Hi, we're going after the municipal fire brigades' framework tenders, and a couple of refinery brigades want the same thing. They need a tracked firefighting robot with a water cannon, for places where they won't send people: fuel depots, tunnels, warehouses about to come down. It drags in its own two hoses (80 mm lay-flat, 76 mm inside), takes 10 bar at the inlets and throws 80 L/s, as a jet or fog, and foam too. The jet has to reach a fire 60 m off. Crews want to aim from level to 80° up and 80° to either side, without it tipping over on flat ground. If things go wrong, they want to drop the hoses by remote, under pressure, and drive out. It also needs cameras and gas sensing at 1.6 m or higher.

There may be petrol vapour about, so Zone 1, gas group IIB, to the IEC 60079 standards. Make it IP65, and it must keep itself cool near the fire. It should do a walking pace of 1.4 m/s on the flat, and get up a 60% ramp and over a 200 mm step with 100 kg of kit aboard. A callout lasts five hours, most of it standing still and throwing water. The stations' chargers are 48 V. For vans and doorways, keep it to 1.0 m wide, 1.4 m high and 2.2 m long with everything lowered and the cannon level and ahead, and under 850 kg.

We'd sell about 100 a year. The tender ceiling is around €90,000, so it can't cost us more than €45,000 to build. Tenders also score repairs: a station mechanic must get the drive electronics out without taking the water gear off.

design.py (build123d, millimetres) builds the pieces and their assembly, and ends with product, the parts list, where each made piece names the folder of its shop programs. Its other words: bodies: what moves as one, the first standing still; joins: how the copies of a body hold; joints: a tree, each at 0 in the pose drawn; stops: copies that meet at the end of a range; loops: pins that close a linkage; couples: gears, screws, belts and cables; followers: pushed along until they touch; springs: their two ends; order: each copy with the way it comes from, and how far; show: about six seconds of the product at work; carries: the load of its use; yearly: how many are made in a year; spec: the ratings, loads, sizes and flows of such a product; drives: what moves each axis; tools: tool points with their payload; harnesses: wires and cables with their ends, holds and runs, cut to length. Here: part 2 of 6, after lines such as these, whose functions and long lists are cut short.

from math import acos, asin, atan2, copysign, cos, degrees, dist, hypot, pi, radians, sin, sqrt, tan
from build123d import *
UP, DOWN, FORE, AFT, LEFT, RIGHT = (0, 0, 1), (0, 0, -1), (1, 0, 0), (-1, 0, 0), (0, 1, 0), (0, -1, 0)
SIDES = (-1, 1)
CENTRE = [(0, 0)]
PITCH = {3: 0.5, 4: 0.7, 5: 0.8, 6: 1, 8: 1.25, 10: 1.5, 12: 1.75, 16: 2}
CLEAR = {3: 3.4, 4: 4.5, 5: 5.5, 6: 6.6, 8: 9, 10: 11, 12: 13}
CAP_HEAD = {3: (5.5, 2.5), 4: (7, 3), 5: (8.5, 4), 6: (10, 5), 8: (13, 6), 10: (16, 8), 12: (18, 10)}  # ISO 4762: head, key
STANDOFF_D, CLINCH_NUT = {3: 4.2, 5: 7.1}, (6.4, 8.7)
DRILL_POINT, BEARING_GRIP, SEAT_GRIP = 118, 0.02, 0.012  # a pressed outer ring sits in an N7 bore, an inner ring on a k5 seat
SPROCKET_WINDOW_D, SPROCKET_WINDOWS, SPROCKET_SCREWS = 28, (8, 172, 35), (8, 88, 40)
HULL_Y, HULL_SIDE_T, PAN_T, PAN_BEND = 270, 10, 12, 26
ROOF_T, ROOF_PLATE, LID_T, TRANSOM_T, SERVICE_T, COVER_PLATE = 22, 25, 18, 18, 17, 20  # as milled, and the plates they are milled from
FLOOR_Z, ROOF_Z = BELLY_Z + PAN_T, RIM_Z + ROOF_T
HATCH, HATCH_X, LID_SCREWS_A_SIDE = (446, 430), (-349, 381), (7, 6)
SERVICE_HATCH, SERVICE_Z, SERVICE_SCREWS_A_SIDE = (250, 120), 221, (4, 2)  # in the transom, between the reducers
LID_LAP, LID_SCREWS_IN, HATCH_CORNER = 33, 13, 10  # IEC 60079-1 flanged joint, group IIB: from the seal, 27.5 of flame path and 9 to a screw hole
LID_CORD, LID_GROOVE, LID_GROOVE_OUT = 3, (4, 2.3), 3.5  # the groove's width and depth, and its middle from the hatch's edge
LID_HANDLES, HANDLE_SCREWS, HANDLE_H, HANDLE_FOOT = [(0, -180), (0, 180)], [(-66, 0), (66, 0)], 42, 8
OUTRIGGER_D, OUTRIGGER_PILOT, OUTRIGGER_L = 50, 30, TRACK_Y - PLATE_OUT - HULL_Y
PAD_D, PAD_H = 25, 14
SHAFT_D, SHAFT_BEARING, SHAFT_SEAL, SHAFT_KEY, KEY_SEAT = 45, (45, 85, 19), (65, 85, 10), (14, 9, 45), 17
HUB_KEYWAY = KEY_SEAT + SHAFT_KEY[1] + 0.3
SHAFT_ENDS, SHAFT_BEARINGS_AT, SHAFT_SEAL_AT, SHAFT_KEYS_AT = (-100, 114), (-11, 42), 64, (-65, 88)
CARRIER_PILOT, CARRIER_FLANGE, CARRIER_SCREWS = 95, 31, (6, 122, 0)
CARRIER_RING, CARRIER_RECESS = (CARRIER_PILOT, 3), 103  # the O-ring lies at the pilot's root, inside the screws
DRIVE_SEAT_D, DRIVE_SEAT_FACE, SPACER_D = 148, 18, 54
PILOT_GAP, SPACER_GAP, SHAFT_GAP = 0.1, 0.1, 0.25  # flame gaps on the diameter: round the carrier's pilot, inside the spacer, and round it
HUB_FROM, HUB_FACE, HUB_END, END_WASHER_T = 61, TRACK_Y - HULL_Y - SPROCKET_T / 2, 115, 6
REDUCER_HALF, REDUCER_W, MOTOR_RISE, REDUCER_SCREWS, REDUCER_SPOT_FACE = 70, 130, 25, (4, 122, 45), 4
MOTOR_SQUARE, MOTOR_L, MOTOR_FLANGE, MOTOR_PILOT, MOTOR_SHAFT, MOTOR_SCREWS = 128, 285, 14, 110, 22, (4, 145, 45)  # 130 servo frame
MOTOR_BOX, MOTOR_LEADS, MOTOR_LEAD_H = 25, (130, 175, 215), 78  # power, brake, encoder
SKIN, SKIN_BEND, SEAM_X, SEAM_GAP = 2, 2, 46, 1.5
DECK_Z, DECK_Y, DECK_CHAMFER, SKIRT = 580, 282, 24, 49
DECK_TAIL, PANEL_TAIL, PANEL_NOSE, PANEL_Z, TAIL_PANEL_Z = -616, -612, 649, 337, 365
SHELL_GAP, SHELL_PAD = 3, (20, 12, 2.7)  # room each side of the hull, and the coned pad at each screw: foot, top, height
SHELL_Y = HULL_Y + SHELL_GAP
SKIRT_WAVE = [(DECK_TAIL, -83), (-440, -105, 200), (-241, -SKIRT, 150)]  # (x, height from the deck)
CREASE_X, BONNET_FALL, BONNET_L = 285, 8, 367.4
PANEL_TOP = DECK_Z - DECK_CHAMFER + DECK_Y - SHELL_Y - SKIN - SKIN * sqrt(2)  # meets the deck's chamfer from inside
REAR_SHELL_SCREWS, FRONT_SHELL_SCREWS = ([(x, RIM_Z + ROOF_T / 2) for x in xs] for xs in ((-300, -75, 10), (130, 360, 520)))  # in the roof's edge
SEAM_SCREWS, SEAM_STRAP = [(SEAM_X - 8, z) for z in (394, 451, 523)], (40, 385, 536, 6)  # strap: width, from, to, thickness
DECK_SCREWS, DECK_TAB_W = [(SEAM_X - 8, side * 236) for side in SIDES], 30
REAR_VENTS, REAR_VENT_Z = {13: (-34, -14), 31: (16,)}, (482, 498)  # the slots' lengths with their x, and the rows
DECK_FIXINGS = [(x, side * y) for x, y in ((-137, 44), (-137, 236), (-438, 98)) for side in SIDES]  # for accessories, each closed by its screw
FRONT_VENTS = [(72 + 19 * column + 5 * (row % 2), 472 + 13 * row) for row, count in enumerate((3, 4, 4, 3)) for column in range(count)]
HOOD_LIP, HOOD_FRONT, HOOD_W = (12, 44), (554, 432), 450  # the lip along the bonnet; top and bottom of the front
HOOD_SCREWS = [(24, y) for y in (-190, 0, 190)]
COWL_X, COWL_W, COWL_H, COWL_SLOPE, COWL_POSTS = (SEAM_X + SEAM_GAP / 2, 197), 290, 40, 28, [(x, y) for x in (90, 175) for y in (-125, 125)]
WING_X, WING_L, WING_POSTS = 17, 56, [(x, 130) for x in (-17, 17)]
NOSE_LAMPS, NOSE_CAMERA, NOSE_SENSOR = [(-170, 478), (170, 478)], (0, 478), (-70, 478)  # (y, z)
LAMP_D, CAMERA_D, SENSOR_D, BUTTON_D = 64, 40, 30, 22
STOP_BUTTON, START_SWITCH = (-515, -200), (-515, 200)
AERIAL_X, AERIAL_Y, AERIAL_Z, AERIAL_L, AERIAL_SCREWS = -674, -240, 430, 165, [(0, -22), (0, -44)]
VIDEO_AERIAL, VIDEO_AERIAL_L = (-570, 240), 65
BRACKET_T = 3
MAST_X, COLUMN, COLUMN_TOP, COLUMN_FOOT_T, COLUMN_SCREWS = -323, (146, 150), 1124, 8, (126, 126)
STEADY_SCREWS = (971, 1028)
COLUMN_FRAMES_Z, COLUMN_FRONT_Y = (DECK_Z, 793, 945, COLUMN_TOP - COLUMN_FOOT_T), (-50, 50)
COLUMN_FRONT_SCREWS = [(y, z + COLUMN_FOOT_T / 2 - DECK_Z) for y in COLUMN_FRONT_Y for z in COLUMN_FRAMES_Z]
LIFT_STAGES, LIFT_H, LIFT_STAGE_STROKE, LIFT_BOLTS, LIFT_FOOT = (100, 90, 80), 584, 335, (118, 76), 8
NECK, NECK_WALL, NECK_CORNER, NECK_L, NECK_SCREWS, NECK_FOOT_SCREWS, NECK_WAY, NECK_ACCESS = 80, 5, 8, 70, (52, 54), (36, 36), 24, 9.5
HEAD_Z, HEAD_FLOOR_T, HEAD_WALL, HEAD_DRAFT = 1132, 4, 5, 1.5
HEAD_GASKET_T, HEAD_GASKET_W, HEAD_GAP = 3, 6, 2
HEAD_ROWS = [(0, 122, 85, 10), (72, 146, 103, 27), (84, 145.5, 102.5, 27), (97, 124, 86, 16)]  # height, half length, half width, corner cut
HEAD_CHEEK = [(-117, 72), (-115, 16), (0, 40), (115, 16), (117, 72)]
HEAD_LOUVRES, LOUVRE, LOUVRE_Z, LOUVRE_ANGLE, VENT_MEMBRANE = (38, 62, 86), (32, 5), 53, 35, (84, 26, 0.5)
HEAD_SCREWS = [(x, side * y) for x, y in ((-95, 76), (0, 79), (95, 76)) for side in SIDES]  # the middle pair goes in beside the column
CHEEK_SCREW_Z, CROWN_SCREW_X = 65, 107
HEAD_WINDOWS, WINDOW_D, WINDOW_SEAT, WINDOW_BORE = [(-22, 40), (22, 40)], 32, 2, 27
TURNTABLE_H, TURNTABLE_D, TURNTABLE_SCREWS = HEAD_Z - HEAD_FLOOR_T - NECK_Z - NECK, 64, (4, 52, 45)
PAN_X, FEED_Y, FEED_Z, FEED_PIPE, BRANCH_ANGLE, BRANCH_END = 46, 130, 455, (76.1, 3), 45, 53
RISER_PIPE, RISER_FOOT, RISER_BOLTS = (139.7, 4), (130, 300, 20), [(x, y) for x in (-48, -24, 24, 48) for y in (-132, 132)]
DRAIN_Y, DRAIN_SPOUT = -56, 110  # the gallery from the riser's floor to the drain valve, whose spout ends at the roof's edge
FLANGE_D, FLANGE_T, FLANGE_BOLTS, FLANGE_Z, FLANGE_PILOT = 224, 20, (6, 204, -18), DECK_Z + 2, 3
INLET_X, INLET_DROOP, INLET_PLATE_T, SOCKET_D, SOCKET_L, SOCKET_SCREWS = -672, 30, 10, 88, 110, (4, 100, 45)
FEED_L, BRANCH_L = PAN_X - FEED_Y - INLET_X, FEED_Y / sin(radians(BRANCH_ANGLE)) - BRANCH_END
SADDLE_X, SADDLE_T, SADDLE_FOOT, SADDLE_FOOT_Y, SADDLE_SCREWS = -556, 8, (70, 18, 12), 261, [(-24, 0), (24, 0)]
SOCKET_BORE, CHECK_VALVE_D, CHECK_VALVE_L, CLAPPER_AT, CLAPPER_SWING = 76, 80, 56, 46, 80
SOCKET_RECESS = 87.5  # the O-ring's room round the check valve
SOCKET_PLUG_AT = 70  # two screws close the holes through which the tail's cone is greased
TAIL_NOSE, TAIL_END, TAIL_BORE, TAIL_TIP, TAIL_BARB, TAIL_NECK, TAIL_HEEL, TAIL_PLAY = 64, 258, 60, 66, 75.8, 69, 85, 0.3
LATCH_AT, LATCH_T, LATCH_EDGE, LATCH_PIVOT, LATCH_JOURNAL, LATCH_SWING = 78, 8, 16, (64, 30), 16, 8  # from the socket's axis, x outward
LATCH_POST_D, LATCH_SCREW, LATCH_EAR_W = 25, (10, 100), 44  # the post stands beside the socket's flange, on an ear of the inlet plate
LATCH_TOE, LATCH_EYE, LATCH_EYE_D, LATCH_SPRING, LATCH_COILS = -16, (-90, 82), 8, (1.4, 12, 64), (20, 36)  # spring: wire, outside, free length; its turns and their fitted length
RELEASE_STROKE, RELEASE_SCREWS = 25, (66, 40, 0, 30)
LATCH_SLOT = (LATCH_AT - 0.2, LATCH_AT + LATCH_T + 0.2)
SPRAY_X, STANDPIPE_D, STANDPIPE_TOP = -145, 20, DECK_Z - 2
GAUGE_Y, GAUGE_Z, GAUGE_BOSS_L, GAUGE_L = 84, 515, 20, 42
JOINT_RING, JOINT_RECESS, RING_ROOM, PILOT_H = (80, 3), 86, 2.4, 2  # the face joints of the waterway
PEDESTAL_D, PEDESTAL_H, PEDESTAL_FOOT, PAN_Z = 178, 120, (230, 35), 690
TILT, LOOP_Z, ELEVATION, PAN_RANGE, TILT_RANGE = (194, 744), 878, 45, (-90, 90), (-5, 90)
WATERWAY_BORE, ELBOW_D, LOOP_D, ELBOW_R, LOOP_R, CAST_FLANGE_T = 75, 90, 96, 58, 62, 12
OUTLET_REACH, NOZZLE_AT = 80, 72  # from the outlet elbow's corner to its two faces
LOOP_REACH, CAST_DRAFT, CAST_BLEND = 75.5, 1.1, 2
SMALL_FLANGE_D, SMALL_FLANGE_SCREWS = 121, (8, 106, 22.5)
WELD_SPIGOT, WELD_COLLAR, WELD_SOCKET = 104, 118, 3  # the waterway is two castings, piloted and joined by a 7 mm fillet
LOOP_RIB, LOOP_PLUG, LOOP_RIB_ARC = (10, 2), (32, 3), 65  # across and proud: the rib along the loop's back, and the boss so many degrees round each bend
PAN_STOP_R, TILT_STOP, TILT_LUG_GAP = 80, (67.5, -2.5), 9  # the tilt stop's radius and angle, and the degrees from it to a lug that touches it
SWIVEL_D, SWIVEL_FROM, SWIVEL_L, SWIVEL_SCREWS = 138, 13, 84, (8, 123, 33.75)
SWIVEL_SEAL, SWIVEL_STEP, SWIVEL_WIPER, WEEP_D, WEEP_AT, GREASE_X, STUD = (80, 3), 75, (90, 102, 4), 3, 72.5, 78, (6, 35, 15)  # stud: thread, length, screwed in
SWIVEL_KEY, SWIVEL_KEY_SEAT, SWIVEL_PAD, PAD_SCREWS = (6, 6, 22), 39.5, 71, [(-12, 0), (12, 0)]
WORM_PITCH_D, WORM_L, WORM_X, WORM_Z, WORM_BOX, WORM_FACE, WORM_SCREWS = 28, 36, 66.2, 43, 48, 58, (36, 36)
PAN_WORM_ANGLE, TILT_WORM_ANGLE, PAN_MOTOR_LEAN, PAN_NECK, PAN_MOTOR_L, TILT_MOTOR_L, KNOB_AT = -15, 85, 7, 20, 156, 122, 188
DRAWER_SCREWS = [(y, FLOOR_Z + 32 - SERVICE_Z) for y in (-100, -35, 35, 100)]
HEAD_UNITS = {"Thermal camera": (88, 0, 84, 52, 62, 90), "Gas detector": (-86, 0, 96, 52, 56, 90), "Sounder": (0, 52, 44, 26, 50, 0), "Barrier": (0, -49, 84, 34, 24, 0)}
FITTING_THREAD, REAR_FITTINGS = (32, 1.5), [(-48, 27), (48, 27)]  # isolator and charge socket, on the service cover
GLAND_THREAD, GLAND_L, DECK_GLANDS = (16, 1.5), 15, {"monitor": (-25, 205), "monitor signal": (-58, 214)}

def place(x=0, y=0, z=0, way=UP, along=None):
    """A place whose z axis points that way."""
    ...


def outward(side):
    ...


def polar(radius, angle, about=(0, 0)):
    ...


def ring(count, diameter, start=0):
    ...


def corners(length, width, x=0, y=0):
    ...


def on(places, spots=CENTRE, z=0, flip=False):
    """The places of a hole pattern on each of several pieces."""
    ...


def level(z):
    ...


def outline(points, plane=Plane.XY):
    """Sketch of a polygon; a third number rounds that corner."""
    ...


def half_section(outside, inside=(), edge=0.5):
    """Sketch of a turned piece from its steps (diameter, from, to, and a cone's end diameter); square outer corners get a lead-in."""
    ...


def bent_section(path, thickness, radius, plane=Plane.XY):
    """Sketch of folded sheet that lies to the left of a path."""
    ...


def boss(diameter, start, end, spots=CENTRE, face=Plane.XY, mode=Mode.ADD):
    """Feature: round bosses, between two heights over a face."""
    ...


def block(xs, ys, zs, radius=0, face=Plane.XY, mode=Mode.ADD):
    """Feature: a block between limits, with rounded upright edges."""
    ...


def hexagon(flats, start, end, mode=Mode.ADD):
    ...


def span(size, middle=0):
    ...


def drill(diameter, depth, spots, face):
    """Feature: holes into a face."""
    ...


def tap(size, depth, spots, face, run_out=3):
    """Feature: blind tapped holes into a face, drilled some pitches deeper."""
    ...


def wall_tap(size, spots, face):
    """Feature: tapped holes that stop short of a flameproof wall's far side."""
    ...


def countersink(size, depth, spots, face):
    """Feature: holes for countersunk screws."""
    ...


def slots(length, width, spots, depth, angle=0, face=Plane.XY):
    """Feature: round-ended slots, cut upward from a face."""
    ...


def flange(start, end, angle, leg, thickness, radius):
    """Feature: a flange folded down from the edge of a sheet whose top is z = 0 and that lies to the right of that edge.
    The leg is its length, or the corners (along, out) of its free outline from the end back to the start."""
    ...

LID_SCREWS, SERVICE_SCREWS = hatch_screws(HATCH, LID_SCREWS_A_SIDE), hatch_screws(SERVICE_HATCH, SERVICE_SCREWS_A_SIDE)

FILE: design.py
def seal_line(hatch, grow=0):
    """Sketch of what a lid's seal encloses."""
    with BuildSketch() as sketch:
        RectangleRounded(*[size + 2 * (LID_GROOVE_OUT + grow) for size in hatch], HATCH_CORNER + LID_GROOVE_OUT + grow)
    return sketch.sketch


def lid_blank(hatch, thickness, screw, spots):
    """Feature: a lid. Its milled face lies on the hull's and makes the flame path; the seal lies inside the screws."""
    width, depth = LID_GROOVE
    block(*[span(size + 2 * LID_LAP) for size in hatch], (0, thickness), LID_LAP / 2)
    extrude(seal_line(hatch, width / 2) - seal_line(hatch, -width / 2), depth, mode=Mode.SUBTRACT)
    drill(CLEAR[screw], thickness, spots, level(thickness))


def make_battery_lid():
    with BuildPart() as lid:
        lid_blank(HATCH, LID_T, 10, LID_SCREWS)
        for spot in LID_HANDLES:
            wall_tap(8, HANDLE_SCREWS, place(*spot, LID_T))
    return lid.part


def make_drive_lid():
    """The lift stands on it. It comes off only to change a gear motor."""
    with BuildPart() as lid:
        lid_blank(HATCH, LID_T, 10, LID_SCREWS)
        wall_tap(8, corners(*LIFT_BOLTS, MAST_X - HATCH_X[0]), level(LID_T))
    return lid.part


def make_service_cover():
    """The front of the drawer: drivers, their fuses and plugs, and the contactor come out at the tail, with shells, pipes, lift and monitor left in place."""
    with BuildPart() as cover:
        lid_blank(SERVICE_HATCH, SERVICE_T, 8, SERVICE_SCREWS)
        drill(FITTING_THREAD[0], SERVICE_T, REAR_FITTINGS, level(SERVICE_T))
        for face in on(HOME, DRAWER_SCREWS, flip=True):
            wall_tap(6, CENTRE, face)
    return cover.part


def make_lid_gasket(hatch):
    path = seal_line(hatch).face().outer_wire()
    with BuildPart() as gasket:
        with BuildSketch(Plane(path @ 0, z_dir=path % 0)):
            Circle(LID_CORD / 2)
        sweep(path=path)
    return gasket.part


def make_lid_handle():
    x = HANDLE_SCREWS[1][0]
    half = [(x - 22, HANDLE_H - HANDLE_FOOT), (x - 22, 0), (x + 10, 0)]
    with BuildPart() as handle:
        extrude(bent_section([(-u, z) for u, z in half[::-1]] + half, HANDLE_FOOT, 4, Plane.XZ), 11, both=True)
        drill(CLEAR[8], HANDLE_FOOT, HANDLE_SCREWS, level(HANDLE_FOOT))
    return handle.part


def make_outrigger():
    with BuildPart() as stub:
        revolve(half_section([(OUTRIGGER_PILOT, 2 - HULL_SIDE_T, 0), (OUTRIGGER_D, 0, OUTRIGGER_L)]))
        tap(12, 30, CENTRE, level(OUTRIGGER_L))
    return stub.part


def make_floor_pad():
    with BuildPart() as pad:
        boss(PAD_D, 0, PAD_H)
        drill(8, PAD_H, CENTRE, level(PAD_H))
    return pad.part


def make_tow_eye():
    """DIN 580 M12."""
    with BuildPart() as eye:
        revolve(half_section([(12, -20, 0), (30, 0, 6), (30, 6, 12, 16)], edge=0))
        with Locations(place(z=27, way=LEFT)):
            Torus(21, 6)
    return eye.part


# ---- Track drives


def drive_seat_blank(bore):
    ends = (-HULL_SIDE_T, DRIVE_SEAT_FACE)
    return half_section([(DRIVE_SEAT_D, *ends)], [(bore, *ends)], edge=0)


def make_drive_seat():
    """Welded into the hull's side. The carrier is screwed to it from outside and the reducer from inside, all in blind holes."""
    with BuildPart() as seat:
        revolve(drive_seat_blank(CARRIER_PILOT + PILOT_GAP))
        drill(CARRIER_RECESS, RING_ROOM, CENTRE, level(DRIVE_SEAT_FACE))
        tap(10, 15, ring(*CARRIER_SCREWS), level(DRIVE_SEAT_FACE))
        tap(10, 16.5, ring(*REDUCER_SCREWS), place(z=-HULL_SIDE_T, way=DOWN), 2)
    return seat.part


def make_bearing_carrier():
    """Between the bearings its bore closes on the spacer: the shaft's flame path, 30 long. Its pilot makes another in the seat, 25.6 long."""
    outside, width = SHAFT_BEARING[1] - BEARING_GRIP, SHAFT_BEARING[2]
    inner, outer, relief = SHAFT_BEARINGS_AT[0] + width, SHAFT_BEARINGS_AT[1], 2
    start, end = -HULL_SIDE_T - 4, SHAFT_SEAL_AT + SHAFT_SEAL[2] + 1
    with BuildPart() as carrier:
        revolve(half_section([(CARRIER_PILOT, start, DRIVE_SEAT_FACE), (DRIVE_SEAT_D, DRIVE_SEAT_FACE, CARRIER_FLANGE), (102, CARRIER_FLANGE, end)],
                             [(outside, start, inner), (76, inner, inner + relief), (SPACER_D + SHAFT_GAP, inner + relief, outer - relief), (76, outer - relief, outer), (outside, outer, end)]))
        drill(CLEAR[10], CARRIER_FLANGE - DRIVE_SEAT_FACE, ring(*CARRIER_SCREWS), level(CARRIER_FLANGE))
    return carrier.part


def make_output_shaft():
    collar, seat_end, slip = (SHAFT_BEARINGS_AT[0] - 6, SHAFT_BEARINGS_AT[0]), HUB_FROM - 2, SHAFT_D - 0.02
    with BuildPart() as shaft:
        revolve(half_section([(slip, SHAFT_ENDS[0], collar[0]), (SPACER_D, *collar), (SHAFT_D + SEAT_GRIP, collar[1], seat_end),
                              (SHAFT_D + SEAT_GRIP, seat_end, seat_end + 3, slip), (slip, seat_end + 3, SHAFT_ENDS[1])], edge=1))
        slots(SHAFT_KEY[2], SHAFT_KEY[0], [(0, z) for z in SHAFT_KEYS_AT], SHAFT_KEY[1], 90, Plane.YZ.offset(KEY_SEAT))
        tap(12, 28, CENTRE, level(SHAFT_ENDS[1]))
    return shaft.part


def make_bearing_spacer():
    ends = (SHAFT_BEARINGS_AT[0] + SHAFT_BEARING[2], SHAFT_BEARINGS_AT[1])
    with BuildPart() as spacer:
        revolve(half_section([(SPACER_D, *ends)], [(SHAFT_D + SPACER_GAP, *ends)]))
    return spacer.part


def shaft_keyway(ends):
    block((0, HUB_KEYWAY), span(SHAFT_KEY[0]), ends, mode=Mode.SUBTRACT)


def make_sprocket_hub():
    neck, back = SHAFT_SEAL[0], HUB_FACE - 14
    with BuildPart() as hub:
        revolve(half_section([(neck, HUB_FROM, back), (104, back, HUB_FACE), (neck, HUB_FACE, HUB_END)], [(SHAFT_D, HUB_FROM, HUB_END)], edge=1))
        shaft_keyway((HUB_FROM, HUB_END))
        drill(8, HUB_FACE - back, ring(*SPROCKET_SCREWS), level(HUB_FACE))
    return hub.part


def make_end_washer():
    with BuildPart() as washer:
        boss(56, 0, END_WASHER_T)
        Hole(CLEAR[12] / 2)
    return washer.part


def make_reducer_case():
    """Hollow output along z with a mounting face at each end; the motor goes on +x."""
    half, inlet = REDUCER_W / 2, place(REDUCER_HALF, MOTOR_RISE, way=FORE)
    with BuildPart() as case:
        extrude(outline([(-REDUCER_HALF, -REDUCER_HALF, 40), (REDUCER_HALF, -REDUCER_HALF, 24), (REDUCER_HALF, REDUCER_HALF + MOTOR_RISE), (-REDUCER_HALF, REDUCER_HALF + MOTOR_RISE, 40)]), half, both=True)
        Hole(65.1 / 2)
        boss(110, -20.1, 20.1, mode=Mode.SUBTRACT)
        for face in (level(half), place(z=-half, way=DOWN)):
            drill(CARRIER_PILOT + 0.1, 10, CENTRE, face)
            drill(18, REDUCER_SPOT_FACE, ring(*REDUCER_SCREWS), face)
        drill(CLEAR[10], REDUCER_W, ring(*REDUCER_SCREWS), level(half))
        drill(MOTOR_PILOT + 0.1, 4, CENTRE, inlet)
        drill(MOTOR_SHAFT + 2, 50, CENTRE, inlet)
        drill(8, 15, ring(*MOTOR_SCREWS), inlet)
    return case.part


def make_reducer_output():
    half = REDUCER_W / 2 - 10
    with BuildPart() as output:
        revolve(half_section([(65, -half, -20), (106, -20, 20), (65, 20, half)], [(SHAFT_D, -half, half)], edge=0))
        shaft_keyway((-half, half))
    return output.part


def make_track_motor():
    """Flange, stator, brake and encoder in a row along z, with the lead box on +y."""
    with BuildPart() as motor:
        block(span(MOTOR_SQUARE), span(MOTOR_SQUARE), (0, MOTOR_FLANGE), 12)
        with BuildSketch(level(MOTOR_FLANGE)):
            RegularPolygon(MOTOR_SQUARE / 2 - 1, 8, major_radius=False, rotation=22.5)
        extrude(amount=190)
        boss(122, MOTOR_FLANGE, MOTOR_L - 35)
        boss(104, MOTOR_L - 35, MOTOR_L)
        boss(MOTOR_PILOT, -3.5, 0)
        block(span(2 * MOTOR_BOX), (40, MOTOR_LEAD_H + 14), (MOTOR_LEADS[0] - 18, MOTOR_LEADS[-1] + 14), 4)
        drill(CLEAR[8], MOTOR_FLANGE, ring(*MOTOR_SCREWS), level(MOTOR_FLANGE))
        boss(MOTOR_SHAFT + 0.1, -4, MOTOR_L - 20, mode=Mode.SUBTRACT)
        boss(72, 29.9, 180.1, mode=Mode.SUBTRACT)
    return motor.part


def make_track_rotor():
    with BuildPart() as rotor:
        revolve(half_section([(MOTOR_SHAFT, -18, 30), (70, 30, 180), (MOTOR_SHAFT, 180, MOTOR_L - 25)], edge=0))
    return rotor.part


# ---- Shell


def deck_run(start, end, skirt=SKIRT):
    """Feature: the folded deck along x, its top at z = 0."""
    half = [(DECK_Y, -skirt), (DECK_Y, -DECK_CHAMFER), (DECK_Y - DECK_CHAMFER, 0)]
    extrude(bent_section(half + [(-y, z) for y, z in half[::-1]], SKIN, SKIN_BEND, Plane.YZ.offset(start)), end - start)


def trim_from_side(points):
    extrude(outline(points, Plane.XZ), DECK_Y + 1, both=True, mode=Mode.INTERSECT)


def crease_mitre(z):
    return z * tan(radians(BONNET_FALL / 2))


def make_rear_deck():
    end = SEAM_X - SEAM_GAP / 2
    with BuildPart() as deck:
        deck_run(DECK_TAIL, end, 110)
        trim_from_side([*SKIRT_WAVE, (end, -SKIRT), (end, 1), (DECK_TAIL, 1)])
        drill(PEDESTAL_FOOT[0] + 6, SKIN, [(PAN_X, 0)], Plane.XY)
        block(span(LIFT_STAGES[0] + 10, MAST_X), span(LIFT_STAGES[0] + 10), (-SKIN, 0), 10, mode=Mode.SUBTRACT)
        drill(CLEAR[5], SKIN, corners(*COLUMN_SCREWS, MAST_X), Plane.XY)
        drill(STANDPIPE_D + 6, SKIN, [(SPRAY_X, side * FEED_Y) for side in SIDES], Plane.XY)
        drill(CLEAR[6], SKIN, DECK_SCREWS, Plane.XY)
        drill(CLINCH_NUT[0], SKIN, DECK_FIXINGS, Plane.XY)
        drill(STANDOFF_D[5], SKIN, [(WING_X + x, side * y) for side in SIDES for x, y in WING_POSTS], Plane.XY)
        drill(BUTTON_D + 0.3, SKIN, [STOP_BUTTON, START_SWITCH], Plane.XY)
        drill(GLAND_THREAD[0] + 0.3, SKIN, [*DECK_GLANDS.values(), VIDEO_AERIAL], Plane.XY)
    return deck.part


def make_middle_deck():
    start = SEAM_X + SEAM_GAP / 2
    with BuildPart() as deck:
        deck_run(start, CREASE_X + 5)
        trim_from_side([(0, -60), *[(CREASE_X + crease_mitre(z), z) for z in (-60, 10)], (0, 10)])
        drill(PEDESTAL_FOOT[0] + 6, SKIN, [(PAN_X, 0)], Plane.XY)
        drill(STANDOFF_D[5], SKIN, COWL_POSTS, Plane.XY)
    return deck.part


def make_bonnet():
    with BuildPart() as bonnet:
        deck_run(-5, BONNET_L)
        trim_from_side([*[(-crease_mitre(z), z) for z in (10, -60)], (BONNET_L + 5, -60), (BONNET_L + 5, 10)])
        drill(CLINCH_NUT[0], SKIN, HOOD_SCREWS, Plane.XY)
    return bonnet.part


def make_rear_panel():
    with BuildPart() as panel:
        block((PANEL_TAIL, SEAM_X - SEAM_GAP / 2), (PANEL_Z, PANEL_TOP), (0, SKIN))
        for length, xs in REAR_VENTS.items():
            slots(length, 7, [(x, z) for x in xs for z in REAR_VENT_Z], SKIN)
        drill(CLEAR[6], SKIN, REAR_SHELL_SCREWS + SEAM_SCREWS, level(SKIN))
    return panel.part


def make_front_panel():
    start, crease = SEAM_X + SEAM_GAP / 2, CREASE_X + crease_mitre(PANEL_TOP - DECK_Z)
    with BuildPart() as panel:
        extrude(outline([(start, PANEL_Z), (PANEL_NOSE, PANEL_Z), (PANEL_NOSE, PANEL_TOP - (PANEL_NOSE - crease) * tan(radians(BONNET_FALL))), (crease, PANEL_TOP), (start, PANEL_TOP)]), SKIN)
        slots(16, 4.5, FRONT_VENTS, SKIN, -20)
        drill(CLEAR[6], SKIN, FRONT_SHELL_SCREWS, level(SKIN))
    return panel.part


def make_shell_pad():
    """Its cone leads the panel past the roof's edge."""
    foot, top, height = SHELL_PAD
    with BuildPart() as pad:
        revolve(half_section([(foot, 0, 0.5), (foot, 0.5, height, top)], [(CLEAR[6], 0, height)], edge=0))
    return pad.part


def make_seam_strap():
    width, low, high, thickness = SEAM_STRAP
    with BuildPart() as strap:
        block(span(width, SEAM_X), (low, high), (0, thickness), 3)
        drill(6, thickness, SEAM_SCREWS, level(thickness))
    return strap.part


def make_deck_tab():
    width, _, _, thickness = SEAM_STRAP
    with BuildPart() as tab:
        block(span(width, SEAM_X), span(DECK_TAB_W), (0, thickness), 3)
        drill(6, thickness, [(DECK_SCREWS[0][0], 0)], level(thickness))
    return tab.part


def end_panel_outline(bottom, top):
    cut = SHELL_Y - DECK_Y + DECK_CHAMFER + SKIN
    half = [(SHELL_Y, bottom), (SHELL_Y, top - cut), (SHELL_Y - cut, top)]
    return outline(half + [(-y, z) for y, z in half[::-1]])


def make_tail_panel():
    """Notched from below, so that it drops over the feed pipes."""
    with BuildPart() as panel:
        extrude(end_panel_outline(TAIL_PANEL_Z, DECK_Z - SKIN), SKIN)
        slots(2 * (FEED_Z - TAIL_PANEL_Z) + 120, 80, [(side * FEED_Y, TAIL_PANEL_Z - 20) for side in SIDES], SKIN, 90)
        drill(CLEAR[5], SKIN, AERIAL_SCREWS, place(AERIAL_Y, AERIAL_Z, SKIN))
    return panel.part


def make_nose_panel():
    fall = radians(BONNET_FALL)
    with BuildPart() as panel:
        extrude(end_panel_outline(PANEL_Z, DECK_Z - (PANEL_NOSE - CREASE_X) * tan(fall) - SKIN / cos(fall)), SKIN)
        nose_cutouts(level(SKIN), SKIN)
    return panel.part


def on_bonnet(along, above=0):
    """(x, z) of a point measured from the crease."""
    return polar(above, 90 - BONNET_FALL, polar(along, -BONNET_FALL, (CREASE_X, DECK_Z)))


def nose_cutouts(face, depth):
    for diameter, spots in ((LAMP_D, NOSE_LAMPS), (CAMERA_D, [NOSE_CAMERA]), (SENSOR_D, [NOSE_SENSOR])):
        drill(diameter + 0.3, depth, spots, face)


def make_hood():
    """The dark panel rises off the bonnet and folds down over the nose."""
    with BuildPart() as hood:
        extrude(bent_section([*map(on_bonnet, HOOD_LIP), *[(PANEL_NOSE, z) for z in HOOD_FRONT]], SKIN, SKIN_BEND, Plane.XZ), HOOD_W / 2, both=True)
        drill(CLEAR[5], SKIN, HOOD_SCREWS, BONNET_AT * Pos(0, 0, SKIN))
        nose_cutouts(NOSE_AT * Pos(0, 0, SKIN), SKIN)
    return hood.part


def make_hood_cheek():
    (x, z), end = on_bonnet(HOOD_LIP[1]), PANEL_NOSE - 3
    upper = lambda u: (u, z + (HOOD_FRONT[0] - z) * (u - x) / (PANEL_NOSE - x))
    lower = lambda u: (u, z - (u - x) * tan(radians(BONNET_FALL)) + 0.3)
    with BuildPart() as cheek:
        extrude(outline([lower(x + 40), lower(end), upper(end), upper(x + 40)]), SKIN)
    return cheek.part


def make_cowl():
    (rear, front), y, slope = COWL_X, COWL_W / 2, radians(COWL_SLOPE)
    length, drop = front - rear - 1, COWL_H - SKIN - SKIN_BEND - 0.3
    toe = drop / tan(slope)
    with BuildPart() as cowl:
        block(COWL_X, span(COWL_W), (-SKIN, 0))
        flange((rear, y), (rear + length, y), 90, [(length + toe, drop - 3), (length + toe, drop), (0, drop)], SKIN, SKIN_BEND)
        flange((rear + length, -y), (rear, -y), 90, [(length, drop), (-toe, drop), (-toe, drop - 3)], SKIN, SKIN_BEND)
        flange((front, y - 0.5), (front, 0.5 - y), COWL_SLOPE, (drop + 1) / sin(slope), SKIN, SKIN_BEND)
        drill(PEDESTAL_D + 4, SKIN, [(PAN_X, 0)], Plane.XY)
        drill(CLEAR[5], SKIN, COWL_POSTS, Plane.XY)
    return cowl.part


def make_cowl_wing():
    """Carries the cowl on past the shell's seam, beside the pedestal."""
    (rear, front), y = span(WING_L), COWL_W / 2
    with BuildPart() as wing:
        block((rear, front), (PEDESTAL_D / 2 + 2, y), (-SKIN, 0))
        flange((rear, y), (front, y), 90, COWL_H - SKIN - SKIN_BEND - 0.3, SKIN, SKIN_BEND)
        drill(CLEAR[5], SKIN, WING_POSTS, Plane.XY)
    return wing.part

def make_aerial_bracket():
    """A shelf with a foot on the tail panel and a gusset at each side."""
    reach, y = PANEL_TAIL - AERIAL_X - 2 * BRACKET_T, 20
    length = reach + 20
    with BuildPart() as bracket:
        block((-21, reach), (-y, y), (-BRACKET_T, 0))
        flange((reach, y - 1), (reach, 1 - y), 90, 52, BRACKET_T, BRACKET_T)
        gusset = [(length, 56), (length - 24, 56), (0, 14)]
        flange((-21, y), (reach - 1, y), 90, gusset, BRACKET_T, BRACKET_T)
        flange((reach - 1, -y), (-21, -y), 90, [(length - u, v) for u, v in gusset[::-1]], BRACKET_T, BRACKET_T)
        drill(16.3, BRACKET_T, CENTRE, Plane.XY)
        drill(CLEAR[5], BRACKET_T, AERIAL_SCREWS, place(PANEL_TAIL - AERIAL_X, way=FORE))
    return bracket.part


# ---- Column, lift and head


def make_column():
    x, y = COLUMN[0] / 2, COLUMN[1] / 2
    with BuildPart() as column:
        extrude(bent_section([(x, y), (-x, y), (-x, -y), (x, -y)], SKIN, SKIN_BEND), COLUMN_TOP - DECK_Z)
        drill(CLEAR[6], COLUMN[1], [(0, z - DECK_Z) for z in STEADY_SCREWS], Plane.XZ.offset(y))
    return column.part


def make_column_front():
    with BuildPart() as front:
        block(span(COLUMN[1] - 2 * SKIN - SEAM_GAP), (0, COLUMN_TOP - DECK_Z), (0, SKIN))
        drill(CLEAR[4], SKIN, COLUMN_FRONT_SCREWS, level(SKIN))
    return front.part


def make_column_frame():
    """One at the foot, tapped for the deck's screws; two that lean on the lift when the column is pushed; one at the top. The front is screwed to their edges."""
    with BuildPart() as frame:
        block(*[span(size - 2 * SKIN) for size in COLUMN], (0, COLUMN_FOOT_T), 3)
        block(*[span(LIFT_STAGES[0] + 6)] * 2, (0, COLUMN_FOOT_T), 10, mode=Mode.SUBTRACT)
        drill(5, COLUMN_FOOT_T, corners(*COLUMN_SCREWS), level(COLUMN_FOOT_T))
        tap(4, 8, [(y, COLUMN_FOOT_T / 2) for y in COLUMN_FRONT_Y], place(COLUMN[0] / 2 - SKIN, way=FORE))
    return frame.part


def make_steady_pad():
    """Steadies the lift's outer tube in the column."""
    thickness = (COLUMN[1] - LIFT_STAGES[0]) / 2 - SKIN - 0.3
    with BuildPart() as pad:
        block(span(40), span(80, sum(STEADY_SCREWS) / 2), (-thickness, 0))
        tap(6, 16, [(0, z) for z in STEADY_SCREWS], Plane.XY)
    return pad.part


def square(size, zs, mode=Mode.ADD):
    block(span(size), span(size), zs, size / 2 - 36, mode=mode)


def lift_socket(stage, floor):
    """Feature: the room in which the next stage slides, up to the guide that stops it."""
    square(stage + 4.2, (floor, floor + 40 + LIFT_STAGE_STROKE), Mode.SUBTRACT)
    square(stage + 0.2, (floor, LIFT_H), Mode.SUBTRACT)


def make_lift_base():
    with BuildPart() as base:
        block(span(LIFT_BOLTS[0] + 22), span(LIFT_STAGES[0]), (0, LIFT_FOOT), 6)
        square(LIFT_STAGES[0], (LIFT_FOOT, LIFT_H - 10))
        lift_socket(LIFT_STAGES[1], 12)
        drill(CLEAR[8], LIFT_FOOT, corners(*LIFT_BOLTS), level(LIFT_FOOT))
    return base.part


def make_lift_middle():
    with BuildPart() as middle:
        square(LIFT_STAGES[1] + 4, (12, 52))
        square(LIFT_STAGES[1], (52, LIFT_H - 5))
        lift_socket(LIFT_STAGES[2], 22)
    return middle.part


def make_lift_top():
    with BuildPart() as top:
        square(LIFT_STAGES[2] + 4, (22, 62))
        square(LIFT_STAGES[2], (62, LIFT_H))
        square(LIFT_STAGES[2] - 6, (32, LIFT_H - 15), Mode.SUBTRACT)
        drill(5, 13, corners(*NECK_FOOT_SCREWS), level(LIFT_H))
    return top.part


def make_mast_neck():
    """A length of square tube on its side: a hand reaches the plug inside before its ends are capped."""
    with BuildPart() as neck:
        block(span(NECK), (0, NECK), span(NECK_L), NECK_CORNER, Plane.XZ)
        block(span(NECK - 2 * NECK_WALL), (NECK_WALL, NECK - NECK_WALL), span(NECK_L), NECK_CORNER - NECK_WALL, Plane.XZ, Mode.SUBTRACT)
        drill(NECK_WAY, NECK, CENTRE, level(NECK))
        drill(CLEAR[5], NECK_WALL, corners(*NECK_FOOT_SCREWS), level(NECK_WALL))
        drill(NECK_ACCESS, NECK_WALL, corners(*NECK_FOOT_SCREWS), level(NECK))
        drill(5, NECK_WALL, corners(*NECK_SCREWS), level(NECK))
    return neck.part


def make_neck_cap():
    """Its skirt is squeezed into the tube's raw bore."""
    tight = 0.8
    skirt = NECK - 2 * (NECK_WALL - tight)
    with BuildPart() as cap:
        block(span(NECK), span(NECK), (0, 4), NECK_CORNER)
        block(span(skirt), span(skirt), (-10, 0), NECK_CORNER - NECK_WALL + tight)
        block(span(skirt - 7), span(skirt - 7), (-10, 0), 2, mode=Mode.SUBTRACT)
    return cap.part


def make_turntable_case():
    with BuildPart() as case:
        block(span(NECK_L), span(NECK_L), (0, 6), 6)
        boss(TURNTABLE_D, 6, TURNTABLE_H - 8.1)
        boss(40.1, 30, TURNTABLE_H, mode=Mode.SUBTRACT)
        boss(52.1, 29.9, 40.1, mode=Mode.SUBTRACT)
        drill(CLEAR[5], 6, corners(*NECK_SCREWS), level(6))
    return case.part


def make_turntable_output():
    with BuildPart() as output:
        revolve(half_section([(52, 30, 40), (40, 40, TURNTABLE_H - 8), (TURNTABLE_D, TURNTABLE_H - 8, TURNTABLE_H)], edge=0))
        drill(4, 7, ring(*TURNTABLE_SCREWS), level(TURNTABLE_H))
    return output.part


def head_plan(z, x, y, cut, inset=0):
    x, y = x - inset, y - inset
    half = [(x, cut - y), (x, y - cut), (x - cut, y), (cut - x, y)]
    return outline(half + [(-u, -v) for u, v in half], level(z))


def make_head_floor():
    top = level(HEAD_FLOOR_T)
    with BuildPart() as floor:
        extrude(head_plan(*HEAD_ROWS[0], inset=1), HEAD_FLOOR_T)
        drill(36, HEAD_FLOOR_T, CENTRE, top)
        drill(CLEAR[4], HEAD_FLOOR_T, ring(*TURNTABLE_SCREWS) + HEAD_SCREWS, top)
        drill(4, HEAD_FLOOR_T, unit_screws(HEAD_UNITS), top)
    return floor.part


def make_head_gasket():
    """Closed-cell foam, squeezed by a third."""
    with BuildPart() as gasket:
        extrude(head_plan(*HEAD_ROWS[0], inset=1), HEAD_GASKET_T)
        extrude(head_plan(*HEAD_ROWS[0], inset=1 + HEAD_GASKET_W), HEAD_GASKET_T, mode=Mode.SUBTRACT)
        boss(14, 0, HEAD_GASKET_T, HEAD_SCREWS)
        drill(CLEAR[4], HEAD_GASKET_T, HEAD_SCREWS, level(HEAD_GASKET_T))
    return gasket.part


HEAD_FRONT = place(HEAD_ROWS[0][1], 0, 0, (HEAD_ROWS[1][0], 0, HEAD_ROWS[0][1] - HEAD_ROWS[1][1]))


def cheek_face(side, inset=0):
    """The drafted face of a cheek, from its top edge."""
    top, _, wide, _ = HEAD_ROWS[1]
    return Plane((0, side * (wide + 1 - inset), top + inset / 2), x_dir=(-side, 0, 0), z_dir=(0, side, -tan(radians(HEAD_DRAFT))))


def hood_screws(side):
    """The places of one side's screws: at the top of the cheek, and at each end of the band above it."""
    (low, _, wide, _), (high, _, narrow, _) = HEAD_ROWS[1:3]
    band_faces = [place(end * CROWN_SCREW_X, side * (wide + narrow) / 2, (low + high) / 2, (0, side * (high - low), wide - narrow)) for end in SIDES]
    return [cheek_face(side).location * Pos(0, CHEEK_SCREW_Z - low), *band_faces]


def head_form(rows, inset=0):
    """Feature: the head's solid shape with its two cheeks."""
    top, narrow, shrink = HEAD_ROWS[1][0], HEAD_ROWS[0][2], 1 - inset / HEAD_CHEEK[-1][0]
    loft([head_plan(*row, inset) for row in rows], ruled=True)
    for side in SIDES:
        root = Plane((0, side * (narrow - 1 - inset), inset / 2), x_dir=(-side, 0, 0), z_dir=outward(side))
        loft([outline([(0.95 * shrink * x, HEAD_ROWS[2][0] if z == top else 1) for x, z in HEAD_CHEEK], root), outline([(shrink * x, z - top) for x, z in HEAD_CHEEK], cheek_face(side, inset))], ruled=True)


def head_room():
    """The core. The wall thickens toward the crown, where it is fed."""
    with BuildPart(mode=Mode.PRIVATE) as room:
        head_form([*HEAD_ROWS[:2], *[(z - drop, *plan) for (z, *plan), drop in zip(HEAD_ROWS[2:], (2, 6))]], HEAD_WALL)
        boss(15, 0, 18, HEAD_SCREWS, mode=Mode.SUBTRACT)
    return room.part


def make_head_shell():
    """Faceted hood in one casting"""
    reach = HEAD_ROWS[1][2] + 2
    with BuildPart() as shell:
        head_form(HEAD_ROWS)
        add(head_room(), mode=Mode.SUBTRACT)
        tap(4, 10, HEAD_SCREWS, place(way=DOWN))
        for face in hood_screws(-1) + hood_screws(1):
            drill(4, HEAD_WALL + 2, CENTRE, face)
        boss(WINDOW_D + 0.2, -WINDOW_SEAT, 1, HEAD_WINDOWS, HEAD_FRONT, Mode.SUBTRACT)
        drill(WINDOW_BORE, HEAD_WALL + 1, HEAD_WINDOWS, HEAD_FRONT)
        for end in SIDES:
            slots(*LOUVRE, [(end * x, LOUVRE_Z) for x in HEAD_LOUVRES], 2 * reach, end * LOUVRE_ANGLE, Plane.XZ.offset(-reach))
    return shell.part


def make_vent_membrane():
    """Behind the louvres: gas and sound pass, spray doesn't."""
    length, width, thickness = VENT_MEMBRANE
    with BuildPart() as membrane:
        block(span(length), span(width), (-thickness, 0), 3)
    return membrane.part


# ---- Pipework


def pipe(size, start, end):
    """Feature: a tube along x."""
    boss(size[0], start, end, face=Plane.YZ)
    boss(size[0] - 2 * size[1], start, end, face=Plane.YZ, mode=Mode.SUBTRACT)


def feed_pipe(side):
    """From the inlet plate to the mitre where it turns in toward the riser."""
    with BuildPart() as feed:
        pipe(FEED_PIPE, -50, FEED_L + 50)
        split(bisect_by=Plane((0, 0, 0), z_dir=(1, 0, tan(radians(INLET_DROOP)))))
        split(bisect_by=Plane((FEED_L, 0, 0), z_dir=(-1, side * tan(radians(BRANCH_ANGLE / 2)), 0)))
        drill(STANDPIPE_D, 10, [(SPRAY_X - INLET_X, 0)], level(FEED_PIPE[0] / 2))
    return feed.part


def make_right_feed():
    return feed_pipe(-1)


def make_left_feed():
    return feed_pipe(1)


def make_branch_pipe():
    with BuildPart() as branch:
        pipe(FEED_PIPE, -50, BRANCH_L)
        split(bisect_by=Plane((0, 0, 0), z_dir=(1, tan(radians(BRANCH_ANGLE / 2)), 0)))
    return branch.part


def make_riser():
    base = ROOF_Z + RISER_FOOT[2]
    with BuildPart() as riser:
        boss(RISER_PIPE[0], 0, FLANGE_Z - FLANGE_T - base)
        Hole(RISER_PIPE[0] / 2 - RISER_PIPE[1])
        for side in SIDES:
            boss(FEED_PIPE[0] + 0.3, 40, 80, face=Plane((0, 0, FEED_Z - base), z_dir=polar(-1, side * BRANCH_ANGLE)), mode=Mode.SUBTRACT)
        drill(STANDPIPE_D, 10, CENTRE, place(0, RISER_PIPE[0] / 2, GAUGE_Z - base, LEFT))
    return riser.part


DRAIN_PORT = place(0, -RISER_FOOT[1] / 2, RISER_FOOT[2] / 2, RIGHT)


def make_riser_foot():
    """The waterway's lowest point: a gallery leads from the riser's floor to the drain valve."""
    length, width, thickness = RISER_FOOT
    with BuildPart() as foot:
        block(span(length), span(width), (0, thickness), 15)
        boss(RISER_PIPE[0] + 12, 0, thickness)
        drill(CLEAR[10], thickness, RISER_BOLTS, level(thickness))
        drill(8, thickness / 2, [(0, DRAIN_Y)], level(thickness))
        tap(12, 14, CENTRE, DRAIN_PORT, (width / 2 + DRAIN_Y - 8) / PITCH[12])
    return foot.part


def make_drain_valve():
    """The water shuts it, and its spring opens it when the pressure falls."""
    with BuildPart() as valve:
        revolve(half_section([(12, -10, 0), (16, 0, 28), (10, 28, DRAIN_SPOUT)], edge=0))
        hexagon(17, 0, 10)
        Hole(4)
    return valve.part


def make_riser_flange():
    with BuildPart() as flange_ring:
        boss(FLANGE_D, 0, FLANGE_T)
        Hole(50)
        drill(10, FLANGE_T, ring(*FLANGE_BOLTS), level(FLANGE_T))
    return flange_ring.part


def make_saddle():
    """Bridges the drive lid, and leads the hoses' side pull and weight from the feeds into the hull."""
    _, width, thickness = SADDLE_FOOT
    (inner, outer), foot, under = span(width, SADDLE_FOOT_Y), ROOF_Z + thickness, FEED_Z - 20
    half = [(inner - 30, under, 10), (inner, under - 30, 10), (inner, foot), (outer, foot), (outer, under, 10), (FEED_Y + 30, FEED_Z + 52, 30)]
    with BuildPart() as saddle:
        extrude(outline(half + [(-y, *rest) for y, *rest in half[::-1]]), SADDLE_T)
        drill(FEED_PIPE[0] + 0.3, SADDLE_T, [(side * FEED_Y, FEED_Z) for side in SIDES], level(SADDLE_T))
    return saddle.part


def make_saddle_foot():
    length, width, thickness = SADDLE_FOOT
    with BuildPart() as foot:
        block(span(length), span(width), (0, thickness))
        drill(CLEAR[8], thickness, SADDLE_SCREWS, level(thickness))
    return foot.part


LATCH_POSTS = [(-side * (FEED_Y + LATCH_PIVOT[0]), LATCH_PIVOT[1]) for side in SIDES]


def make_inlet_plate():
    top = level(INLET_PLATE_T)
    with BuildPart() as plate:
        block(span(2 * FEED_Y), (-20, 60), (0, INLET_PLATE_T))
        block(span(2 * LATCH_POSTS[0][0] + LATCH_POST_D + 2), span(LATCH_EAR_W, LATCH_PIVOT[1]), (0, INLET_PLATE_T), 8)
        for side in SIDES:
            boss(116, 0, INLET_PLATE_T, [(side * FEED_Y, 0)])
            drill(68, INLET_PLATE_T, [(side * FEED_Y, 0)], top)
            drill(6, INLET_PLATE_T, ring(*SOCKET_SCREWS), place(side * FEED_Y, 0, INLET_PLATE_T))
        drill(5, INLET_PLATE_T, corners(*RELEASE_SCREWS), top)
        drill(LATCH_SCREW[0], INLET_PLATE_T, LATCH_POSTS, top)
    return plate.part


SOCKET_PLUGS = [place(side * SOCKET_D / 2, 0, SOCKET_PLUG_AT, (side, 0, 0)) for side in SIDES]


def make_hose_socket():
    """Two cones seat the tail, so that it tilts and pulls free as soon as it is unlatched."""
    clear, bell = 79, SOCKET_L - 8.7
    with BuildPart() as socket:
        revolve(half_section([(114, 0, 8), (SOCKET_D, 8, SOCKET_L)],
                             [(SOCKET_RECESS, 0, RING_ROOM), (CHECK_VALVE_D, RING_ROOM, CHECK_VALVE_L), (SOCKET_BORE, CHECK_VALVE_L, TAIL_NOSE), (TAIL_TIP + TAIL_PLAY, TAIL_NOSE, LATCH_AT - 1.5, TAIL_BARB + TAIL_PLAY),
                              (TAIL_BARB + TAIL_PLAY, LATCH_AT - 1.5, LATCH_AT + 3, clear), (clear, LATCH_AT + 3, bell), (clear, bell, SOCKET_L, TAIL_HEEL + TAIL_PLAY)]))
        drill(CLEAR[6], 8, ring(*SOCKET_SCREWS), level(8))
        for face in SOCKET_PLUGS:
            drill(5, 12, CENTRE, face)
        block(span(100), (LATCH_EDGE, 50), LATCH_SLOT, mode=Mode.SUBTRACT)
    return socket.part


def make_check_valve():
    """A sleeve with a seat, and a rib across it on which the two clappers hinge. A notch at the seat's lowest point lets the drooping inlet run dry."""
    seat = CLAPPER_AT + 2
    with BuildPart() as valve:
        revolve(half_section([(CHECK_VALVE_D - 0.1, 0, CHECK_VALVE_L)], [(70, 0, seat), (63, seat, CHECK_VALVE_L)], edge=0.2))
        block((5, 6.5), (-35, -30), (seat, seat + 1), mode=Mode.SUBTRACT)
        block(span(8), span(72), (seat, CHECK_VALVE_L - 1))
        boss(2, *span(72), [(0, CLAPPER_AT)], Plane.XZ)
    return valve.part


def make_clapper():
    """A half disc; its knuckles lie between those of the other."""
    with BuildPart() as clapper:
        boss(68, 0, 2)
        block((-40, 3.2), span(80), (0, 2), mode=Mode.SUBTRACT)
        for ys in ((-28, -20), (10, 18)):
            boss(3.8, *ys, face=place(way=LEFT))
            block((1, 4), ys, (0, 1.5))
        boss(2.1, *span(80), face=Plane.XZ, mode=Mode.SUBTRACT)
    return clapper.part


def make_tail_seal():
    """As it sits: the tail's nose bends its lip back by 2, and the water presses the lip on."""
    heel, lip = CHECK_VALVE_L - 0.6, TAIL_NOSE + 0.4
    with BuildPart() as seal:
        revolve(half_section([(SOCKET_BORE, heel, lip)], [(63, heel, heel + 2.5), (69, heel + 2.5, lip - 2), (TAIL_BORE, lip - 2, lip)], edge=0))
    return seal.part


def make_hose_tail():
    """For 80 mm lay-flat hose, 76 inside. Its nose lifts the latch, which drops in behind the barb."""
    barb, neck = (LATCH_AT - 1.5, LATCH_SLOT[0]), LATCH_AT + LATCH_T + 2
    with BuildPart() as tail:
        revolve(half_section([(TAIL_TIP, TAIL_NOSE, barb[0], TAIL_BARB), (TAIL_BARB, *barb), (TAIL_NECK, barb[1], neck), (TAIL_NECK, neck, SOCKET_L, TAIL_HEEL), (TAIL_HEEL, SOCKET_L, 124), (98, 124, 134),
                              (75, 134, 178), (69, 178, 186), (74, 186, 218), (67, 218, 226), (73, 226, TAIL_END, 66)], [(TAIL_BORE, TAIL_NOSE, TAIL_END)]))
    return tail.part


def make_latch():
    """Lies in the socket's slot. A finger on its tab or the release rod under its toe lifts it, until its heel meets the socket."""
    x, y = LATCH_PIVOT
    opened = polar(hypot(x, y), degrees(atan2(-y, -x)) + LATCH_SWING, LATCH_PIVOT)
    heel, toe, (tab_in, tab_out), top = opened[0] + SOCKET_D / 2, 6 - FEED_Y, span(22, LATCH_EYE[0]), LATCH_EYE[1] + 11
    with BuildPart() as latch:
        extrude(outline([(toe, LATCH_TOE, 2), (-98, LATCH_TOE, 10), (-56, LATCH_EDGE, 10), (heel, LATCH_EDGE, 3), (heel, -16, 2), (heel + 14, -16, 4), (x + 18, y + 12, 14), (20, 60, 40),
                         (tab_out, 48, 8), (tab_out, top, 10), (tab_in, top, 10), (tab_in, 12, 8), (toe, 0, 4)]), LATCH_T)
        drill(TAIL_NECK + 0.4, LATCH_T, CENTRE, level(LATCH_T))
        drill(TAIL_BARB + 1, LATCH_T, [opened], level(LATCH_T))
        drill(LATCH_JOURNAL, LATCH_T, [LATCH_PIVOT], level(LATCH_T))
        drill(LATCH_EYE_D, LATCH_T, [LATCH_EYE], level(LATCH_T))
    return latch.part


def make_latch_post():
    start, end = LATCH_SLOT
    with BuildPart() as post:
        revolve(half_section([(LATCH_POST_D, 0, start), (LATCH_JOURNAL - 0.1, start, end)], [(LATCH_SCREW[0] + 0.5, 0, end)], edge=0.3))
    return post.part


LATCH_SPRING_L = 2 * (FEED_Y + LATCH_EYE[0]) - LATCH_EYE_D  # inside its hooks


def make_latch_spring():
    """Along z, hooked into the eyes of the two tabs."""
    wire, outside, _ = LATCH_SPRING
    radius, coils = (outside - wire) / 2, LATCH_COILS[1] / 2
    centre = LATCH_SPRING_L / 2 - sqrt((radius - wire / 2) ** 2 - (LATCH_T / 2) ** 2) + 0.05
    with BuildPart() as spring:
        with BuildLine():
            coil = Helix(2 * coils / LATCH_COILS[0], 2 * coils, radius, (0, 0, -coils))
        with BuildSketch(Plane(coil @ 0, z_dir=coil % 0)):
            Circle(wire / 2)
        sweep(is_frenet=True)
        for side in SIDES:
            with Locations((radius, 0, side * coils)):
                Sphere(wire / 2 + 0.1)
            with BuildLine(Plane.XZ) as hook:
                Line((radius, side * coils), (radius, side * centre))
                ThreePointArc((radius, side * centre), (0, side * (centre + radius)), (-radius, side * centre))
            with BuildSketch(level(side * coils)) as section, Locations((radius, 0)):
                Circle(wire / 2)
            sweep(section.sketch, hook.wire())
    return spring.part


def ram_room(mouth, behind, ahead):
    """Feature: the bore of a screw actuator, with the travel behind and ahead of its nut."""
    drill(12.1, 40, CENTRE, mouth)
    boss(16.1, -40 - behind, -30 + ahead, face=mouth, mode=Mode.SUBTRACT)


def ram(mouth, reach):
    boss(12, -30, reach, face=mouth)
    boss(16, -40, -30, face=mouth)


RELEASE_MOUTH = place(0, LATCH_TOE + RELEASE_STROKE, LATCH_AT - 16, RIGHT)


def make_release_case():
    length, width, _, middle = RELEASE_SCREWS
    with BuildPart() as case:
        block(span(length + 14), span(width + 20, middle), (0, 5), 5)
        block(span(50), (RELEASE_MOUTH.position.Y, 80), (0, LATCH_AT - 4), 8)
        ram_room(RELEASE_MOUTH, RELEASE_STROKE, 0)
        drill(CLEAR[5], 5, corners(*RELEASE_SCREWS), level(5))
    return case.part


def make_release_rod():
    """Its head waits 1 under the toes of both latches."""
    with BuildPart() as rod:
        ram(RELEASE_MOUTH, RELEASE_STROKE + 2)
        block(span(36), (LATCH_TOE - 13, LATCH_TOE - 1), (LATCH_AT - 24, LATCH_AT + LATCH_T))
    return rod.part


def make_standpipe():
    """Feeds a water-curtain nozzle; z = 0 is its top."""
    foot = FEED_Z + FEED_PIPE[0] / 2 - 6 - STANDPIPE_TOP
    with BuildPart() as tube:
        revolve(half_section([(STANDPIPE_D, foot, 0)], [(10.2, foot, -14), (12, -14, 0)], edge=0))
    return tube.part


def make_spray_nozzle():
    """Throws a full cone of 150 degrees upward, which falls as a curtain over the whole robot. Its swirl insert is"""
    with BuildPart() as nozzle:
        boss(12, -10, 0)
        hexagon(17, 0, 8)
        boss(16, 8, 14)
        revolve(half_section([(8, -10, 6), (8, 6, 9, 4.5), (4.5, 9, 12.8), (4.5, 12.8, 14, 13.5)], edge=0), mode=Mode.SUBTRACT)
    return nozzle.part


def make_gauge_boss():
    with BuildPart() as tube:
        revolve(half_section([(STANDPIPE_D, -GAUGE_BOSS_L, 0)], [(10.2, -GAUGE_BOSS_L, -14), (12, -14, 0)], edge=0))
    return tube.part


def make_pressure_sensor():
    with BuildPart() as sensor:
        revolve(half_section([(12, -10, 0), (19, 0, GAUGE_L)], edge=0))
        hexagon(22, 0, 9)
    return sensor.part


# ---- Monitor


def leaning(spot, y, angle):
    """A place on an axis across the robot, its x axis raised by an angle."""
    return place(spot[0], y, spot[1], RIGHT) * Rot(0, 0, angle)


LOOP_Y = -OUTLET_REACH - SWIVEL_L
LOOP_SPAN, LOOP_ANGLE = dist(TILT, (PAN_X, LOOP_Z)), degrees(atan2(LOOP_Z - TILT[1], PAN_X - TILT[0]))
SWIVELS_AT = [Location((PAN_X, 0, PAN_Z), PAN_WORM_ANGLE), leaning(TILT, -OUTLET_REACH, TILT_WORM_ANGLE)]
BARREL_AT = leaning(TILT, 0, ELEVATION) * place(way=FORE)
FLIP = Rot(180, 0, 0)
WORM_AT = place(WORM_X, 0, WORM_Z, RIGHT)
SWIVEL_PADS = [place(0, SWIVEL_PAD, WORM_Z, LEFT), place(-SWIVEL_PAD, 0, WORM_Z, AFT, UP)]

# A casting: its place, the centre line in its parting plane, bend radius, outside diameter, and the flange at each end with its blend
RISER_ELBOW = (place(PAN_X, 0, LOOP_Z, AFT, RIGHT), [(0, PAN_Z + SWIVEL_L - LOOP_Z), (0, 0), (WELD_SOCKET - LOOP_Y, 0)], ELBOW_R, ELBOW_D, [(SWIVEL_D, CAST_BLEND), (WELD_SPIGOT, CAST_BLEND)])
WATER_LOOP = (leaning(TILT, LOOP_Y, LOOP_ANGLE) * Rot(90, 0, 0), [(0, 0), (0, LOOP_REACH), (LOOP_SPAN, LOOP_REACH), (LOOP_SPAN, 0)], LOOP_R, LOOP_D, [(SWIVEL_D, CAST_BLEND), (WELD_COLLAR, CAST_BLEND)])
OUTLET_ELBOW = (leaning(TILT, 0, ELEVATION) * Rot(90, 0, 0), [(0, OUTLET_REACH), (0, 0), (NOZZLE_AT, 0)], ELBOW_R, ELBOW_D, [(SMALL_FLANGE_D, CAST_BLEND)] * 2)


def under_bend(spot, bend):
    return cos(atan2(spot[1], spot[0]) - radians(bend)) > 0.5


# The waterway's two flanges: their backs, and where the bend turns to. Of each ring of eight, the two under the bend are studs.
FLANGE_BACKS = on(SWIVELS_AT, z=SWIVEL_L + CAST_FLANGE_T)
BENDS = (-90 - PAN_WORM_ANGLE, LOOP_ANGLE - TILT_WORM_ANGLE)
ELBOW_SCREWS, ELBOW_STUDS = ([[spot for spot in ring(*SWIVEL_SCREWS) if under_bend(spot, bend) == hidden] for bend in BENDS] for hidden in (False, True))

# End stops: the pan housing's worm box meets two screw heads on the pedestal; two pins in the tilt spigot's rim meet a screw head on its housing
PAN_STOPS = [polar(PAN_STOP_R, limit + copysign(degrees(asin((WORM_FACE + CAP_HEAD[6][0] / 2) / PAN_STOP_R)), limit)) for limit in PAN_RANGE]
TILT_LUGS = [Rot(0, 0, TILT_STOP[1] + ELEVATION - limit - side * TILT_LUG_GAP) * place(SMALL_FLANGE_D / 2, 0, CAST_FLANGE_T / 2, FORE) for side, limit in zip(SIDES, TILT_RANGE)]
TILT_STOP_AT, WEEP = place(*polar(*TILT_STOP), SWIVEL_FROM, DOWN), place(-SWIVEL_PAD, 0, WEEP_AT, AFT)


def mouths(path):
    """The two end faces of a casting, z outward."""
    return [Plane(end, x_dir=UP, z_dir=Vector(end) - Vector(inner)) for end, inner in (path[:2], path[:-3:-1])]


def bent_round(path, radius, diameter, mode=Mode.ADD):
    with BuildLine() as line:
        FilletPolyline(*path, radius=radius)
    with BuildSketch(mouths(path)[0]) as section:
        Circle(diameter / 2)
    sweep(section.sketch, line.wire(), mode=mode)


def drafted_disc(face, rim, start, end):
    """Feature: a disc across a casting's parting plane; its far face is drafted both ways."""
    low = end - copysign(rim / 2 * tan(radians(CAST_DRAFT)), end - start)
    with BuildPart(mode=Mode.PRIVATE) as disc:
        boss(rim, start, end)
        extrude(outline([(-rim / 2 - 1, start), (rim / 2 + 1, start), (rim / 2 + 1, low), (0, end), (-rim / 2 - 1, low)], Plane.XZ), rim, both=True, mode=Mode.INTERSECT)
    add(face.location * disc.part)


def cast_waterway(path, radius, diameter, flanges):
    """Feature: the solid outside of a casting."""
    bent_round(path, radius, diameter)
    for face, (rim, blend) in zip(mouths(path), flanges):
        drafted_disc(face, rim, 0, -CAST_FLANGE_T)
        if blend:
            with Locations(face.offset(-CAST_FLANGE_T - blend / 2)):
                Cone(diameter / 2 - 2, diameter / 2 + blend + 2, blend + 4)


def cored_waterway(path, radius, diameter, flanges):
    cast_waterway(path, radius, diameter, flanges)
    bent_round(path, radius, WATERWAY_BORE, Mode.SUBTRACT)


def ring_recess(face, depth=RING_ROOM + PILOT_H):
    drill(JOINT_RECESS, depth, CENTRE, face)


def flange_holes(at, n):
    back = at.inverse() * FLANGE_BACKS[n]
    countersink(6, CAST_FLANGE_T, ELBOW_SCREWS[n], back)
    drill(CLEAR[6], CAST_FLANGE_T, ELBOW_STUDS[n], back)


LOOP_BACK, LOOP_BENDS = LOOP_R + LOOP_D / 2, [(x, LOOP_REACH - LOOP_R) for x in (LOOP_R, LOOP_SPAN - LOOP_R)]
LOOP_BOSSES = [Plane(polar(LOOP_BACK, angle, centre), x_dir=UP, z_dir=polar(1, angle)) for centre, angle in zip(LOOP_BENDS, (90 + LOOP_RIB_ARC, 90 - LOOP_RIB_ARC))]


def loop_trim():
    """Feature: the rib along the loop's back, which ends in a boss on each bend."""
    (rib, proud), (plug, high) = LOOP_RIB, LOOP_PLUG
    with BuildLine() as line:
        arcs = [CenterArc(centre, LOOP_BACK + proud - rib / 2, start, -LOOP_RIB_ARC) for centre, start in zip(LOOP_BENDS, (90 + LOOP_RIB_ARC, 90))]
        Line(arcs[0] @ 1, arcs[1] @ 0)
    with BuildSketch(Plane(arcs[0] @ 0, x_dir=UP, z_dir=arcs[0] % 0)) as section:
        Circle(rib / 2)
    sweep(section.sketch, line.wire())
    for face in LOOP_BOSSES:
        drafted_disc(face, plug, -6, high)


def make_riser_elbow():
    at, path, *sizes = RISER_ELBOW
    with BuildPart() as elbow:
        cored_waterway(path, *sizes)
        ring_recess(mouths(path)[0])
        flange_holes(at, 0)
    return elbow.part


def make_water_loop():
    at, path, *sizes = WATER_LOOP
    with BuildPart() as loop:
        cored_waterway(path, *sizes)
        loop_trim()
        ring_recess(mouths(path)[0])
        drill(WELD_SPIGOT + 0.2, WELD_SOCKET, CENTRE, mouths(path)[1])
        flange_holes(at, 1)
    return loop.part
